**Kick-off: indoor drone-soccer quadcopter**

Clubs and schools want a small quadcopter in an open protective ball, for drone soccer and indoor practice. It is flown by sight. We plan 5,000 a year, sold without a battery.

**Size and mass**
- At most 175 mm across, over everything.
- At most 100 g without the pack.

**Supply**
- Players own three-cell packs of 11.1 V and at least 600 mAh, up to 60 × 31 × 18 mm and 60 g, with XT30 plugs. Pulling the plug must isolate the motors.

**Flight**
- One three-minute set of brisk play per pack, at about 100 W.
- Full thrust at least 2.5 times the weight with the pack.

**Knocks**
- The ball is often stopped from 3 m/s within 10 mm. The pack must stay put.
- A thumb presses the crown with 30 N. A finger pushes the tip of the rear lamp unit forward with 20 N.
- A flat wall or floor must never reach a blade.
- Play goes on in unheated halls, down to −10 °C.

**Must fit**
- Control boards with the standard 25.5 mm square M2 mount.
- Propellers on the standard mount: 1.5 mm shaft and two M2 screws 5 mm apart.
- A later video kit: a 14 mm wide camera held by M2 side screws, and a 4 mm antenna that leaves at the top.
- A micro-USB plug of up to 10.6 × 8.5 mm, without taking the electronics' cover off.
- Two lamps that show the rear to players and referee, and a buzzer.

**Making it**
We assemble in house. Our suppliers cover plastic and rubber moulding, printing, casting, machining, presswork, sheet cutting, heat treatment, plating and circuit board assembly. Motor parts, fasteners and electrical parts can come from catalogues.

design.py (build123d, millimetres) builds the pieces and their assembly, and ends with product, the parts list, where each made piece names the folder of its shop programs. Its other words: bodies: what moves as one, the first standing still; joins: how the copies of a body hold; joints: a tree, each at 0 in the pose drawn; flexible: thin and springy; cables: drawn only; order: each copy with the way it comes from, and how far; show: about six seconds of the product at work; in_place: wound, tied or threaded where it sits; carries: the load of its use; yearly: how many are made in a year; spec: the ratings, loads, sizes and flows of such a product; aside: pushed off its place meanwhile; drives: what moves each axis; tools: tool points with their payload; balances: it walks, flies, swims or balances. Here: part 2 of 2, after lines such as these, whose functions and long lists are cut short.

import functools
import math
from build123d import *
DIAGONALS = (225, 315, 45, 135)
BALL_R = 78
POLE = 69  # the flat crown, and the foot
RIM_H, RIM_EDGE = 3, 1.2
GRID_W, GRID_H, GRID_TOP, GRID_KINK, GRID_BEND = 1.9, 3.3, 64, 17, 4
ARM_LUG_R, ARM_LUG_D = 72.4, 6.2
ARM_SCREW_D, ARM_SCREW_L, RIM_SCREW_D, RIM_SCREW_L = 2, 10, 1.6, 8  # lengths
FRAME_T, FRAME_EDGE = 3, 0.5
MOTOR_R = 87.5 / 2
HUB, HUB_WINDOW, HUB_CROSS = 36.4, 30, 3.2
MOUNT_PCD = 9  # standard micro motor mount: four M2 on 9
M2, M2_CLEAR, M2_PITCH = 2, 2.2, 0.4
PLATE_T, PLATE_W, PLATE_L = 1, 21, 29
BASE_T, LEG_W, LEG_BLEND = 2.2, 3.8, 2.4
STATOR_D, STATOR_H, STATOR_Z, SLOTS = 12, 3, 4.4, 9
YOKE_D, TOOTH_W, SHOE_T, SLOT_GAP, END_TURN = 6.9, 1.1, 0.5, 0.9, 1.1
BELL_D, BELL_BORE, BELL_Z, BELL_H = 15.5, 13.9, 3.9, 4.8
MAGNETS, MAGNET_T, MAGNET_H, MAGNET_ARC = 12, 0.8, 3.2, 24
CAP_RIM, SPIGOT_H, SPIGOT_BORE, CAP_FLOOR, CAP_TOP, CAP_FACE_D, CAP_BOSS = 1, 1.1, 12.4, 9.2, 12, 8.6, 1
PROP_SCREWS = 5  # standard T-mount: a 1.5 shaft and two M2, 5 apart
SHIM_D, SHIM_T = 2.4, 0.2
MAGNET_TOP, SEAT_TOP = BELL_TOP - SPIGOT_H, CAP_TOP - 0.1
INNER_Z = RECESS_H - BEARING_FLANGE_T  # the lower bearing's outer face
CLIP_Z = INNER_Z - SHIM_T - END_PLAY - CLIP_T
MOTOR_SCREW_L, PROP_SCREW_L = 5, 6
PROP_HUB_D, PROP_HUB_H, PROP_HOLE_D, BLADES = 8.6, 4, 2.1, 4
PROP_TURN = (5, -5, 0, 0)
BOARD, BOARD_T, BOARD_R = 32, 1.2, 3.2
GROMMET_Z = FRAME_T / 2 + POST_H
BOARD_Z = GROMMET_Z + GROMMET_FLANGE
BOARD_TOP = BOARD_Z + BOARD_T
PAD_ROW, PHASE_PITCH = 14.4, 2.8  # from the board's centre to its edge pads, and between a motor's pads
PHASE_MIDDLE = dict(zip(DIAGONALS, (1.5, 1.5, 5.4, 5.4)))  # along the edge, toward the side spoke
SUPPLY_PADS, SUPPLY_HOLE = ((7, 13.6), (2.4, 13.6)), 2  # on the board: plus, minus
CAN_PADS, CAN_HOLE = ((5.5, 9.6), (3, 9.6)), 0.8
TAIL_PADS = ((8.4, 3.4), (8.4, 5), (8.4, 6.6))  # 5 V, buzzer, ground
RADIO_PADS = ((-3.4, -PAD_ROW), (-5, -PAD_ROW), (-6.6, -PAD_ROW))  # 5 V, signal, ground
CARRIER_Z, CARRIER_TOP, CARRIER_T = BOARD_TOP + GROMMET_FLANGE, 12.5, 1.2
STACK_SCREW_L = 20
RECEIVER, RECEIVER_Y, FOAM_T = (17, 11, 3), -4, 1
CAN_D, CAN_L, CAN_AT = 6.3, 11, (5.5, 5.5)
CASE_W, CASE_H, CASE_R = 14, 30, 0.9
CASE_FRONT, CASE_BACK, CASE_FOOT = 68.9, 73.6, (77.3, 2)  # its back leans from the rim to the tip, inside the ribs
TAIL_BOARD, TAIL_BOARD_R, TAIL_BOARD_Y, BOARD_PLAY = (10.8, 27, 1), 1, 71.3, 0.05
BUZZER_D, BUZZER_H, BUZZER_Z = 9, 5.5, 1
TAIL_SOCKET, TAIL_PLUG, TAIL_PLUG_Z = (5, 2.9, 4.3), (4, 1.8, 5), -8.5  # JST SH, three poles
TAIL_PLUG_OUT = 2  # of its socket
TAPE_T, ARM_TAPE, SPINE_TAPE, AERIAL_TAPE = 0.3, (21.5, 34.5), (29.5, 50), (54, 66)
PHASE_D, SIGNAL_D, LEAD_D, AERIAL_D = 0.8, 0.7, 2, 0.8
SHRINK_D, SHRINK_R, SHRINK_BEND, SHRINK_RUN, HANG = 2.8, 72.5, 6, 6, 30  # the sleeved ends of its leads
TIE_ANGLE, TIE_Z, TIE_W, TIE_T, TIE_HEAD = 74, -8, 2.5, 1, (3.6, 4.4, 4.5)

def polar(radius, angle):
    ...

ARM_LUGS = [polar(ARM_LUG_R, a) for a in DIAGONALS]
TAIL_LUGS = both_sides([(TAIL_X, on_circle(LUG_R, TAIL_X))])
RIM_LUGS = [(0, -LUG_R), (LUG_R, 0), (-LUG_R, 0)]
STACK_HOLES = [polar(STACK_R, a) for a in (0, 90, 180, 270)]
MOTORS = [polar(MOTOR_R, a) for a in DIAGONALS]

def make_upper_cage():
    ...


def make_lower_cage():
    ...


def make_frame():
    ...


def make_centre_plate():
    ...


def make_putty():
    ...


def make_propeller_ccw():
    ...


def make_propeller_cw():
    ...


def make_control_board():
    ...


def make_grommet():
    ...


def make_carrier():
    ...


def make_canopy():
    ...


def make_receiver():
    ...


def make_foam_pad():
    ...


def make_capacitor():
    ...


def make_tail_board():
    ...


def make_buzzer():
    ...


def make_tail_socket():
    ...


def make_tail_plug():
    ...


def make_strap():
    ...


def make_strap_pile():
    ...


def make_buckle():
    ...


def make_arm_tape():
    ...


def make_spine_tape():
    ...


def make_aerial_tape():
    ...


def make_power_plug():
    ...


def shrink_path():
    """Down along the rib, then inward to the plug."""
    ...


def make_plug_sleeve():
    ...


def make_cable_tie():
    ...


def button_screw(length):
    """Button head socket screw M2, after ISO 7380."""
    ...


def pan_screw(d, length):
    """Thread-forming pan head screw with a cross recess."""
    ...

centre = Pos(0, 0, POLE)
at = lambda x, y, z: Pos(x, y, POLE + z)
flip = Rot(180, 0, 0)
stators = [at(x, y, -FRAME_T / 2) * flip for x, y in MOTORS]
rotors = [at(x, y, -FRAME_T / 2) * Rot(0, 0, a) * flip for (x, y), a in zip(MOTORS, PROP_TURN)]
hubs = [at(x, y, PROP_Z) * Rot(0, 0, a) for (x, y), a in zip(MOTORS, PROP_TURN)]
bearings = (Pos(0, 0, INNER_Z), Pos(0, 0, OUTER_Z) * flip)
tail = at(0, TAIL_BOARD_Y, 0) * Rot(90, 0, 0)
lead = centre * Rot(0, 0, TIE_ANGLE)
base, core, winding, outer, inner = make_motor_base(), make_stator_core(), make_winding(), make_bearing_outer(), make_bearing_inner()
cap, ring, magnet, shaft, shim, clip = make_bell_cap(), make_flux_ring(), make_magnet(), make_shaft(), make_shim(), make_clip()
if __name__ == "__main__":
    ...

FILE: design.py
    ccw, cw, grommet, arm_tape, putty = make_propeller_ccw(), make_propeller_cw(), make_grommet(), make_arm_tape(), make_putty()
    motor_screw, prop_screw, arm_screw = button_screw(MOTOR_SCREW_L), button_screw(PROP_SCREW_L), button_screw(ARM_SCREW_L)
    rim_screw, stack_screw = pan_screw(RIM_SCREW_D, RIM_SCREW_L), pan_screw(M2, STACK_SCREW_L)

    assembly = Compound(children=[
        centre * make_frame(),  # Frame-1
        centre * make_upper_cage(),  # Upper cage-1
        centre * Rot(0, 180, 0) * make_lower_cage(),  # Lower cage-1
        *[at(x, y, RIM_H) * arm_screw for x, y in ARM_LUGS],  # Arm screw
        *[at(x, y, RIM_H) * rim_screw for x, y in RIM_LUGS + TAIL_LUGS],  # Rim screw
        *[m * base for m in stators],  # Motor base
        *[m * Pos(0, 0, STATOR_Z) * core for m in stators],  # Stator core
        *[m * Pos(0, 0, STATOR_Z) * winding for m in stators],  # Winding
        *[m * b * outer for m in stators for b in bearings],  # Bearing outer ring
        *[m * b * inner for m in rotors for b in bearings],  # Bearing inner ring
        *[m * shaft for m in rotors],  # Shaft
        *[m * cap for m in rotors],  # Bell cap
        *[m * Pos(0, 0, BELL_Z) * ring for m in rotors],  # Flux ring
        *[m * Pos(0, 0, MAGNET_TOP) * Rot(0, 0, 360 * k / MAGNETS) * magnet for m in rotors for k in range(MAGNETS)],  # Magnet
        *[m * Pos(0, 0, MAGNET_TOP - MAGNET_H) * putty for m in rotors],  # Balancing putty
        *[m * Pos(0, 0, INNER_Z - SHIM_T) * shim for m in rotors],  # Shim
        *[m * Pos(0, 0, CLIP_Z) * clip for m in rotors],  # Shaft clip
        *[m * Pos(*polar(MOUNT_PCD / 2, a), -FRAME_T) * flip * motor_screw for m in stators for a in (0, 90, 180, 270)],  # Motor screw
        *[h * ccw for h in hubs[0::2]],  # Propeller CCW
        *[h * cw for h in hubs[1::2]],  # Propeller CW
        *[h * Pos(s * PROP_SCREWS / 2, 0, -PROP_HUB_H) * flip * prop_screw for h in hubs for s in (1, -1)],  # Propeller screw
        at(0, 0, -FRAME_T / 2 - PLATE_T) * make_centre_plate(),  # Centre plate-1
        *[at(x, y, GROMMET_Z) * grommet for x, y in STACK_HOLES],  # Grommet
        at(0, 0, BOARD_Z) * Rot(0, 0, 45) * make_control_board(),  # Control board-1
        at(0, 0, CARRIER_TOP) * make_carrier(),  # Carrier-1
        at(0, RECEIVER_Y, CARRIER_TOP) * make_foam_pad(),  # Foam pad-1
        at(0, RECEIVER_Y, CARRIER_TOP + FOAM_T) * make_receiver(),  # Receiver-1
        at(*CAN_AT, CARRIER_TOP + CAN_D / 2) * Rot(0, 90, 0) * make_capacitor(),  # Capacitor-1
        centre * make_canopy(),  # Canopy-1
        *[at(x, y, -FRAME_T / 2 - PLATE_T) * flip * stack_screw for x, y in STACK_HOLES],  # Stack screw
        tail * make_tail_board(),  # Tail board-1
        tail * Pos(0, BUZZER_Z, TAIL_BOARD[2]) * make_buzzer(),  # Buzzer-1
        tail * Pos(0, TAIL_PLUG_Z, TAIL_BOARD[2]) * make_tail_socket(),  # Tail socket-1
        tail * Pos(0, TAIL_PLUG_Z, TAIL_BOARD[2] + TAIL_SOCKET[2] + TAIL_PLUG_OUT) * make_tail_plug(),  # Tail plug-1
        centre * make_strap(),  # Strap-1
        centre * make_strap_pile(),  # Strap pile-1
        centre * make_buckle(),  # Buckle-1
        *[centre * Rot(0, 0, a) * arm_tape for a in DIAGONALS],  # Arm tape
        centre * Rot(0, 0, 90) * make_spine_tape(),  # Spine tape-1
        centre * Rot(0, 0, DIAGONALS[3]) * make_aerial_tape(),  # Aerial tape-1
        lead * Pos(shrink_path() @ 1) * Rot(0, HANG, 0) * Rot(0, 0, 90) * make_power_plug(),  # Power plug-1
        lead * make_plug_sleeve(),  # Plug sleeve-1
        lead * Pos(0, 0, TIE_Z) * make_cable_tie(),  # Cable tie-1
    ])


# ---------------------------------------------------------------- the product

ROTORS = ("front left", "front right", "rear right", "rear left")
PROPELLERS = ("Propeller CCW-1", "Propeller CW-1", "Propeller CCW-2", "Propeller CW-2")
ABOVE, BELOW = [0, 0, 1], [0, 0, -1]
GREY, MAGENTA = "#5c5d61 plastic", "#d6338a anodised"
STATOR = "wound stator 1203, 9 slots, 6500 KV, 11.1 V 7 A"
BEARING = "flanged ball bearing F681XZZ 1.5 x 4 x 2"
STRAP_SET = "hook-and-loop battery strap 10 x 160, non-slip coated, with steel buckle"
JST = "JST SH socket and plug, 3 poles, 1 A"
PIGTAIL = "XT30 plug 30 A with sleeved 18 AWG leads"


def copies(name, each, k=None):
    """All copies of a piece, or those of motor k."""
    first = 0 if k is None else each * k
    return [f"{name}-{first + n + 1}" for n in range(each)]


def thread(d, pitch, length):
    return [{"male": True, "d": d, "pitch": pitch, "from": [0, 0, 0], "to": [0, 0, -length]}]


def tapped(places, low, high):
    return [{"male": False, "d": M2, "pitch": M2_PITCH, "from": [x, y, low], "to": [x, y, high]} for x, y in places]


def cable(d, colour, *stations):
    """Stations: (x, y, height over the equator, direction)."""
    return {"d": d, "finish": f"{colour} plastic", "through": [["airframe", [x, y, POLE + z], list(way)] for x, y, z, way in stations]}


def along_arm(angle, s, t, z, way):
    """s runs out along the arm, t across it toward the nearer side spoke."""
    out = Vector(*polar(1, angle))
    across = Vector(out.X, -out.Y)
    place, heading = out * s + across * t, out * way[0] + across * way[1]
    return place.X, place.Y, z, (heading.X, heading.Y, way[2])


def on_board(pad):
    return tuple(Vector(*pad).rotate(Axis.Z, 45))[:2]


def phase_wire(angle, n):
    """From the winding along the arm's underside, up through the hub and round the board's edge to its pad."""
    lane, under, pad = (n - 1) * (PHASE_D + 0.1), -FRAME_T / 2 - PHASE_D / 2 - 0.15, PHASE_MIDDLE[angle] + (n - 1) * PHASE_PITCH
    stations = [(MOTOR_R - 4.6, lane, -FRAME_T / 2 - STATOR_Z + END_TURN + 0.3, (-1, 0, 0.6)), (ARM_TAPE[1] + 0.5, lane, under, (-1, 0, 0)),
                (ARM_TAPE[0] - 0.3, lane, under, (-1, 0, 0)), (HUB_WINDOW / 2 + 0.8, 2.6 + lane * 1.4, under - 0.1, (-1, 0.6, 0)),
                (HUB_WINDOW / 2 - 1.9, 4.6 + lane * 1.3, 0.3, (0, 0.2, 1)), (HUB_WINDOW / 2 + 0.7, 5.2 + lane * 1.5, 2.3, (1, 0.3, -0.1)),
                (BOARD / 2 + 2.8, pad + 0.8, BOARD_Z + 0.3, (0, 0, 1)), (PAD_ROW, pad, BOARD_TOP + PHASE_D / 2, (-1, -0.1, -0.45))]
    return cable(PHASE_D, ("black", "white", "red")[n], *[along_arm(angle, *s) for s in stations])


def supply_lead(n):
    side, z = (1, -1)[n], FRAME_T / 2 + LEAD_D / 2 + 0.15
    x, y = on_board(SUPPLY_PADS[n])
    lane = side * (LEAD_D / 2 + 0.05)
    end = Vector(SHRINK_R, -side * (SHRINK_D / 2 - 0.1)).rotate(Axis.Z, TIE_ANGLE)
    return cable(LEAD_D, ("red", "black")[n], (x, y, BOARD_TOP + LEAD_D / 2, (0.1, 1, 0.05)), (x + 1.2, y + 5, BOARD_TOP + LEAD_D / 2, (0.4, 1, -0.2)),
                 (lane, SPINE_TAPE[0] + 1, z, (0.1, 1, -0.05)), (lane, SPINE_TAPE[1], z, (0, 1, 0)),
                 (10 + side, 61.5 - side, z + 0.8, (1, 0.6, -0.1)), (end.X, end.Y, TIE_Z + TIE_W / 2, (0.2, 0.35, -1)))


def tail_wire(n):
    lane, z = (1 - n) * (SIGNAL_D + 0.1), FRAME_T / 2 + LEAD_D + SIGNAL_D / 2 + 0.45
    x, y = on_board(TAIL_PADS[n])
    plug = TAIL_BOARD_Y - TAIL_BOARD[2] - TAIL_SOCKET[2] - TAIL_PLUG_OUT
    return cable(SIGNAL_D, ("red", "white", "black")[n], (x, y, BOARD_TOP, (0.1, 0.3, 1)), (4.4 + lane, 15, BOARD_TOP + 4.2, (0.1, 1, 0)), (3.9 + lane, 21, BOARD_TOP + 3.5, (-0.3, 1, -0.3)),
                 (lane, SPINE_TAPE[0], z, (-0.05, 1, -0.1)), (lane, SPINE_TAPE[1], z, (0, 1, 0)), (-3.5 + lane, 61, 8 + lane, (-0.5, 1, 0)),
                 (-6.9 + lane * 0.7, 66.4 + lane * 0.7, 0, (0, 0, -1)), (-5 + lane, 60.5, TAIL_PLUG_Z + 1 - lane, (0.6, -0.6, -0.4)), (-lane * 1.25, plug, TAIL_PLUG_Z, (0, 1, 0)))


def radio_wire(n):
    x, y = on_board(RADIO_PADS[n])
    lane = (1 - n) * (SIGNAL_D + 0.2)
    return cable(SIGNAL_D, ("red", "white", "black")[n], (RECEIVER[0] / 2, RECEIVER_Y - 2 + lane, CARRIER_TOP + FOAM_T + RECEIVER[2] / 2, (1, -0.3, 0)),
                 (12.4 + lane * 0.7, -10.6 + lane * 0.7, CARRIER_TOP - 1, (-0.1, -0.3, -1)), (x, y, BOARD_TOP + SIGNAL_D / 2, (-1, 0, -0.5)))


def capacitor_lead(n):
    x, y = on_board(CAN_PADS[n])
    return cable(0.6, ("red", "black")[n], (CAN_AT[0] - CAN_L / 2, CAN_AT[1] + (1.25, -1.25)[n], CARRIER_TOP + CAN_D / 2, (-1, 0.3, 0)), (x, y, CARRIER_TOP - 1, BELOW), (x, y, BOARD_TOP, BELOW))


def aerial():
    z, arm = FRAME_T / 2 + AERIAL_D / 2 + 0.1, DIAGONALS[3]
    return cable(AERIAL_D, "black", (-RECEIVER[0] / 2, RECEIVER_Y + 4, CARRIER_TOP + FOAM_T + RECEIVER[2] / 2, (-1, 0.6, 0)),
                 along_arm(arm, 17.5, 0.8, CARRIER_TOP - 1.5, (0.4, 0, -1)), along_arm(arm, 26, 0, 4.5, (1, 0, -0.3)), along_arm(arm, MOTOR_R, 0, z + 0.6, (1, 0, -0.05)),
                 along_arm(arm, AERIAL_TAPE[0], 0, z, (1, 0, 0)), along_arm(arm, AERIAL_TAPE[1], 0, z, (1, 0, 0)), along_arm(arm, ARM_LUG_R - 1, -3.5, 7, (0.7, -0.4, 1)))


def motor_steps(k):
    one = lambda name: copies(name, 1, k)
    outer, inner = copies("Bearing outer ring", 2, k), copies("Bearing inner ring", 2, k)
    bell = [{"put": one("Bell cap")}, {"put": one("Shaft"), "from": ABOVE, "travel": 12}, {"put": one("Flux ring"), "from": ABOVE, "travel": 16},
            {"put": copies("Magnet", MAGNETS, k), "from": ABOVE, "travel": 16},
            {"put": one("Balancing putty"), "from": ABOVE, "travel": 8}]  # the cured bell is spun on a balancing machine and corrected to G6.3, 0.004 g mm
    motor = [{"put": one("Motor base")}, {"put": [outer[0], inner[0]], "from": ABOVE, "travel": 6}, {"put": [outer[1], inner[1]], "from": BELOW, "travel": 6},
             {"put": one("Stator core") + one("Winding"), "from": BELOW, "travel": 10},
             {"group": f"bell {k + 1}", "steps": bell}, {"put": [f"@bell {k + 1}"], "from": BELOW, "travel": 16},
             {"put": one("Shim"), "from": ABOVE, "travel": 5}, {"put": one("Shaft clip"), "from": [*polar(1, 180 + PROP_TURN[k]), 0], "travel": 10}]
    return [{"group": f"motor {k + 1}", "steps": motor}, {"put": [f"@motor {k + 1}"], "from": BELOW, "travel": 20}]


def motor_joins(k):
    base, core, shaft, cap, ring = (f"{name}-{k + 1}" for name in ("Motor base", "Stator core", "Shaft", "Bell cap", "Flux ring"))
    return [[core, base, "glue"], [shaft, cap, "press"], [ring, cap, "press"], [f"Balancing putty-{k + 1}", ring, "glue"],
            [f"Shaft clip-{k + 1}", shaft, "snap"], [f"Arm tape-{k + 1}", "Frame-1", "glue"],
            *[[b, base, "glue"] for b in copies("Bearing outer ring", 2, k)], *[[m, seat, "glue"] for m in copies("Magnet", MAGNETS, k) for seat in (ring, cap)]]


def spin(turns, seconds):
    """Diagonal rotors turn the same way."""
    return {"move": {name: 360 * turns * (1, -1)[k % 2] for k, name in enumerate(ROTORS)}, "seconds": seconds, "steady": True}


product = {
    "name": "Caged soccer quadcopter 156",
    "yearly": 5000,
    "pieces": {
        "Frame": {"folder": "frame", "material": "PA6-GF30", "finish": "#4b4c50 plastic"},
        "Upper cage": {"folder": "upper_cage", "material": "PP", "finish": GREY},  # its grade is an impact copolymer, tough to -20 C
        "Lower cage": {"folder": "lower_cage", "material": "PP", "finish": GREY},  # the same impact copolymer
        "Centre plate": {"folder": "centre_plate", "material": "phenolic laminate", "finish": "#26262a plastic"},
        "Canopy": {"folder": "canopy", "material": "ABS", "finish": "white plastic"},
        "Carrier": {"folder": "carrier", "material": "ABS", "finish": "black plastic"},
        "Propeller CCW": {"folder": "propeller_ccw", "material": "PC", "finish": "clear"},
        "Propeller CW": {"folder": "propeller_cw", "material": "PC", "finish": "clear"},
        "Motor base": {"folder": "motor_base", "material": "aluminium 6061-T6", "finish": MAGENTA,
                       "threads": tapped([polar(MOUNT_PCD / 2, a) for a in (0, 90, 180, 270)], 0, BASE_T)},
        "Bell cap": {"folder": "bell_cap", "material": "aluminium 6061-T6", "finish": MAGENTA,
                     "threads": tapped([(PROP_SCREWS / 2, 0), (-PROP_SCREWS / 2, 0)], CAP_FLOOR, CAP_TOP)},
        "Flux ring": {"folder": "flux_ring", "material": "mild steel S235", "finish": "nickel"},
        "Shaft": {"folder": "shaft", "material": "stainless steel 420", "finish": "stainless steel"},
        "Control board": {"folder": "control_board", "material": "FR4", "finish": "black plastic"},
        "Tail board": {"folder": "tail_board", "material": "FR4", "finish": "black plastic"},
        "Stator core": {"bought": STATOR, "material": "electrical steel M270-35A", "finish": "#3a4a3c paint", "grams": 1.0},
        "Winding": {"bought": STATOR, "material": "copper", "finish": "copper", "grams": 0.7},
        "Magnet": {"bought": "neodymium arc magnet N52SH 2.9 x 3.2 x 0.8", "material": "neodymium", "finish": "nickel", "grams": 0.053},
        "Balancing putty": {"bought": "epoxy balancing putty", "material": "epoxy", "finish": "blue plastic", "grams": 0.0005},
        "Bearing outer ring": {"bought": BEARING, "material": "bearing steel 100Cr6", "finish": "steel", "grams": 0.11},  # with its balls and shields
        "Bearing inner ring": {"bought": BEARING, "material": "bearing steel 100Cr6", "finish": "steel", "grams": 0.03},
        "Shim": {"bought": "brass shim washer 1.55 x 2.4 x 0.2", "material": "brass C260", "finish": "brass"},
        "Shaft clip": {"bought": "E-clip DIN 6799 1.2", "material": "spring steel", "finish": "blackened steel", "flexible": True},
        "Motor screw": {"bought": "button head socket screw M2 x 5, with locking patch", "material": "steel", "finish": "blackened steel", "threads": thread(M2, M2_PITCH, MOTOR_SCREW_L)},
        "Propeller screw": {"bought": "button head socket screw M2 x 6, with locking patch", "material": "steel", "finish": "blackened steel", "threads": thread(M2, M2_PITCH, PROP_SCREW_L)},
        "Arm screw": {"bought": "thread-forming button head socket screw 2 x 10", "material": "steel", "finish": "blackened steel", "threads": thread(ARM_SCREW_D, -0.6, ARM_SCREW_L)},
        "Rim screw": {"bought": "thread-forming pan head screw 1.6 x 8", "material": "steel", "finish": "blackened steel", "threads": thread(RIM_SCREW_D, -0.5, RIM_SCREW_L)},
        "Stack screw": {"bought": "thread-forming pan head screw 2 x 20", "material": "steel", "finish": "zinc steel", "threads": thread(M2, -0.6, STACK_SCREW_L)},
        "Grommet": {"bought": "silicone damping grommet M2, 4.6 x 5.2, for a 3 mm hole", "material": "silicone", "finish": "black rubber"},
        "Receiver": {"bought": "2.4 GHz SBUS receiver, sleeved, 5 V 30 mA", "material": "FR4", "finish": "#2a2a2e plastic", "grams": 0.9},
        "Foam pad": {"bought": "double-sided foam tape pad 15 x 8 x 1", "material": "foam", "finish": "black rubber"},
        "Capacitor": {"bought": "low-ESR electrolytic capacitor 220 uF 25 V, 6.3 x 11", "material": "aluminium", "finish": "black plastic", "grams": 0.6},
        "Buzzer": {"bought": "active buzzer 9 x 5.5, 5 V 30 mA", "material": "PBT-GF30", "finish": "black plastic", "grams": 0.7},
        "Tail socket": {"bought": JST, "material": "PA6", "finish": "white plastic", "grams": 0.06},
        "Tail plug": {"bought": JST, "material": "PA6", "finish": "white plastic", "grams": 0.04},
        "Strap": {"bought": STRAP_SET, "material": "fabric", "finish": "#cfe81e plastic", "grams": 0.7},
        "Strap pile": {"bought": STRAP_SET, "material": "fabric", "finish": "black rubber", "grams": 0.3},
        "Buckle": {"bought": STRAP_SET, "material": "steel", "finish": "nickel", "grams": 0.45},
        "Arm tape": {"bought": "acetate cloth tape 13 wide", "material": "fabric", "finish": "black rubber"},
        "Spine tape": {"bought": "acetate cloth tape 20 wide", "material": "fabric", "finish": "black rubber"},
        "Aerial tape": {"bought": "acetate cloth tape 12 wide", "material": "fabric", "finish": "black rubber"},
        "Power plug": {"bought": PIGTAIL, "material": "PA6", "finish": "#f0b428 plastic", "grams": 0.9},
        "Plug sleeve": {"bought": PIGTAIL, "material": "silicone", "finish": "black rubber", "grams": 0.3},
        "Cable tie": {"bought": "cable tie 2.5 x 100, nylon, 80 N", "material": "PA6", "finish": "black plastic", "flexible": True},
    },
    "bodies": {"airframe": ["Frame-1"],
               **{f"{name} rotor": [PROPELLERS[k], *(c for piece, each in (("Shaft", 1), ("Bell cap", 1), ("Flux ring", 1), ("Magnet", MAGNETS), ("Bearing inner ring", 2),
                                                                            ("Balancing putty", 1), ("Shim", 1), ("Shaft clip", 1), ("Propeller screw", 2)) for c in copies(piece, each, k))]
                  for k, name in enumerate(ROTORS)}},
    "joins": [*(j for k in range(4) for j in motor_joins(k)),
              ["Foam pad-1", "Carrier-1", "glue"], ["Receiver-1", "Foam pad-1", "glue"], ["Capacitor-1", "Carrier-1", "glue"],
              ["Buzzer-1", "Tail board-1", "solder"], ["Tail socket-1", "Tail board-1", "solder"],
              ["Spine tape-1", "Frame-1", "glue"], ["Aerial tape-1", "Frame-1", "glue"],
              ["Strap-1", "Lower cage-1", "tie"],  # a buckled loop that hangs loose round both bars until it is drawn tight on a pack
              ["Cable tie-1", "Lower cage-1", "tie"], ["Cable tie-1", "Plug sleeve-1", "tie"]],
    "joints": [{"name": name, "type": "hinge", "on": "airframe", "moves": f"{name} rotor", "at": [*MOTORS[k], POLE - FRAME_T / 2 - STATOR_Z], "axis": ABOVE}
               for k, name in enumerate(ROTORS)],
    # 1.47 mN m per A and about 50,000 rpm under load; the 4.5 A for good and 7 A at full throttle are estimates
    "drives": [{"joint": name, "by": [f"Stator core-{k + 1}", f"Flux ring-{k + 1}"], "rated": 0.0066, "peak": 0.0103, "speed": 300000, "brake": False}
               for k, name in enumerate(ROTORS)],
    "tools": [{"on": "Lower cage-1", "at": [0, 0, POLE - GRID_TOP + GRID_H + 9], "payload_kg": 0.06}],  # the pack in its strap
    "balances": True,
    # Rails: 11.1 V (12.6 full), 28 A peak, from a 3S pack through the XT30 and the 18 AWG leads to the control board, with 220 uF across it.
    #   5 V 1 A from the board's step-down converter: receiver, tail lamps, buzzer. 3.3 V 0.5 A from its regulator: processors, gyro, barometer, overlay chip.
    #   Converter and USB socket each feed the 5 V rail through a Schottky diode, 4.7 V behind it: USB runs the logic, and cannot reach the motors' rail.
    # Motors: each on its own three-phase bridge on the board, 7 A peak and cut back to 4.5 A after a set time, by three 26 AWG wires under its arm. Position comes from the back-EMF: no encoder, no brake.
    # Tail lamps and buzzer: three wires along the rear spoke to the JST plug. Stop: the radio's arming switch, loss of signal or a blocked blade; pulling the XT30 isolates.
    # There is no fuse: the pack is the pilot's, and the board measures its volts and amperes and sounds the buzzer when it runs low.
    "cables": [*(phase_wire(a, n) for a in DIAGONALS for n in range(3)), *map(supply_lead, range(2)), *map(tail_wire, range(3)),
               *map(radio_wire, range(3)), *map(capacitor_lead, range(2)), aerial()],
    "order": [
        {"put": ["Frame-1"]},
        *(step for k in range(4) for step in motor_steps(k)),
        {"put": copies("Motor screw", 16), "from": ABOVE, "travel": 10},
        {"group": "board", "steps": [{"put": ["Control board-1"]}, {"put": copies("Grommet", 4), "from": ABOVE, "travel": 8}]},
        {"put": ["@board"], "from": ABOVE, "travel": 20},
        # While the board lies open, the battery lead, the tail lead and the phase wires are soldered to it; capacitor and receiver follow through the carrier's windows.
        {"put": ["Power plug-1", "Plug sleeve-1"], "from": BELOW, "travel": 20},
        {"put": ["Carrier-1"], "from": ABOVE, "travel": 15},
        {"put": ["Foam pad-1", "Capacitor-1"], "from": ABOVE, "travel": 10},
        {"put": ["Receiver-1"], "from": ABOVE, "travel": 10},
        {"put": ["Canopy-1"], "from": ABOVE, "travel": 20},
        {"put": ["Centre plate-1"], "from": BELOW, "travel": 20},
        {"put": copies("Stack screw", 4), "from": BELOW, "travel": 22},  # they grip the canopy alone, and are driven to depth: two thirds of a turn squeeze each grommet by 0.4
        {"put": [*copies("Arm tape", 4), "Spine tape-1", "Aerial tape-1"], "in_place": "wound"},
        {"put": list(PROPELLERS), "from": BELOW, "travel": 10},
        {"put": copies("Propeller screw", 8), "from": BELOW, "travel": 10},
        {"put": ["Lower cage-1"], "from": BELOW, "travel": 40, "aside": dict.fromkeys(("Power plug-1", "Plug sleeve-1"), [-4, -4, 0])},  # past the plug, on its soft leads
        {"put": ["Strap-1", "Strap pile-1", "Buckle-1"], "in_place": "threaded"},
        {"group": "tail", "steps": [{"put": ["Tail board-1"]}, {"put": ["Buzzer-1", "Tail socket-1"], "from": [0, -1, 0], "travel": 10}]},
        {"put": ["@tail"], "from": ABOVE, "travel": 30},
        {"put": ["Tail plug-1"], "from": [0, -1, 0], "travel": 5},
        {"put": ["Cable tie-1"], "in_place": "tied"},
        {"put": ["Upper cage-1"], "from": ABOVE, "travel": 40},
        {"put": copies("Arm screw", 4) + copies("Rim screw", 5), "from": ABOVE, "travel": 12}],
    "show": [{"light": True, "seconds": 0.5}, spin(2, 1.5), spin(8, 2), spin(20, 2)],
    "carries": [{"on": ["Lower cage-1"], "newtons": 2.4}],  # the pack at 4 g
    # 100 W in brisk flight, 310 W at full throttle. Loads: each rotor's full thrust; a thumb on the crown's bars; a finger on the tail unit;
    # the pack's average tug at its two bars when the ball is stopped from 3 m/s in 10 mm.
    "spec": {"size": [2 * BALL_R, 2 * BALL_R, 2 * POLE], "grams": 90, "volts": 11.1, "watts": 100,
             "loads": [*({"on": name, "newtons": 1.7, "way": ABOVE} for name in PROPELLERS),
                       {"on": "Upper cage-1", "newtons": 30, "way": BELOW, "at": [0, 0, 2 * POLE]},
                       {"on": "Upper cage-1", "newtons": 20, "way": [0, -1, 0], "at": [0, CASE_BACK, POLE + CASE_H / 2]},
                       {"on": "Lower cage-1", "newtons": 27, "way": ABOVE, "at": [0, 0, POLE - GRID_TOP]}]},
}
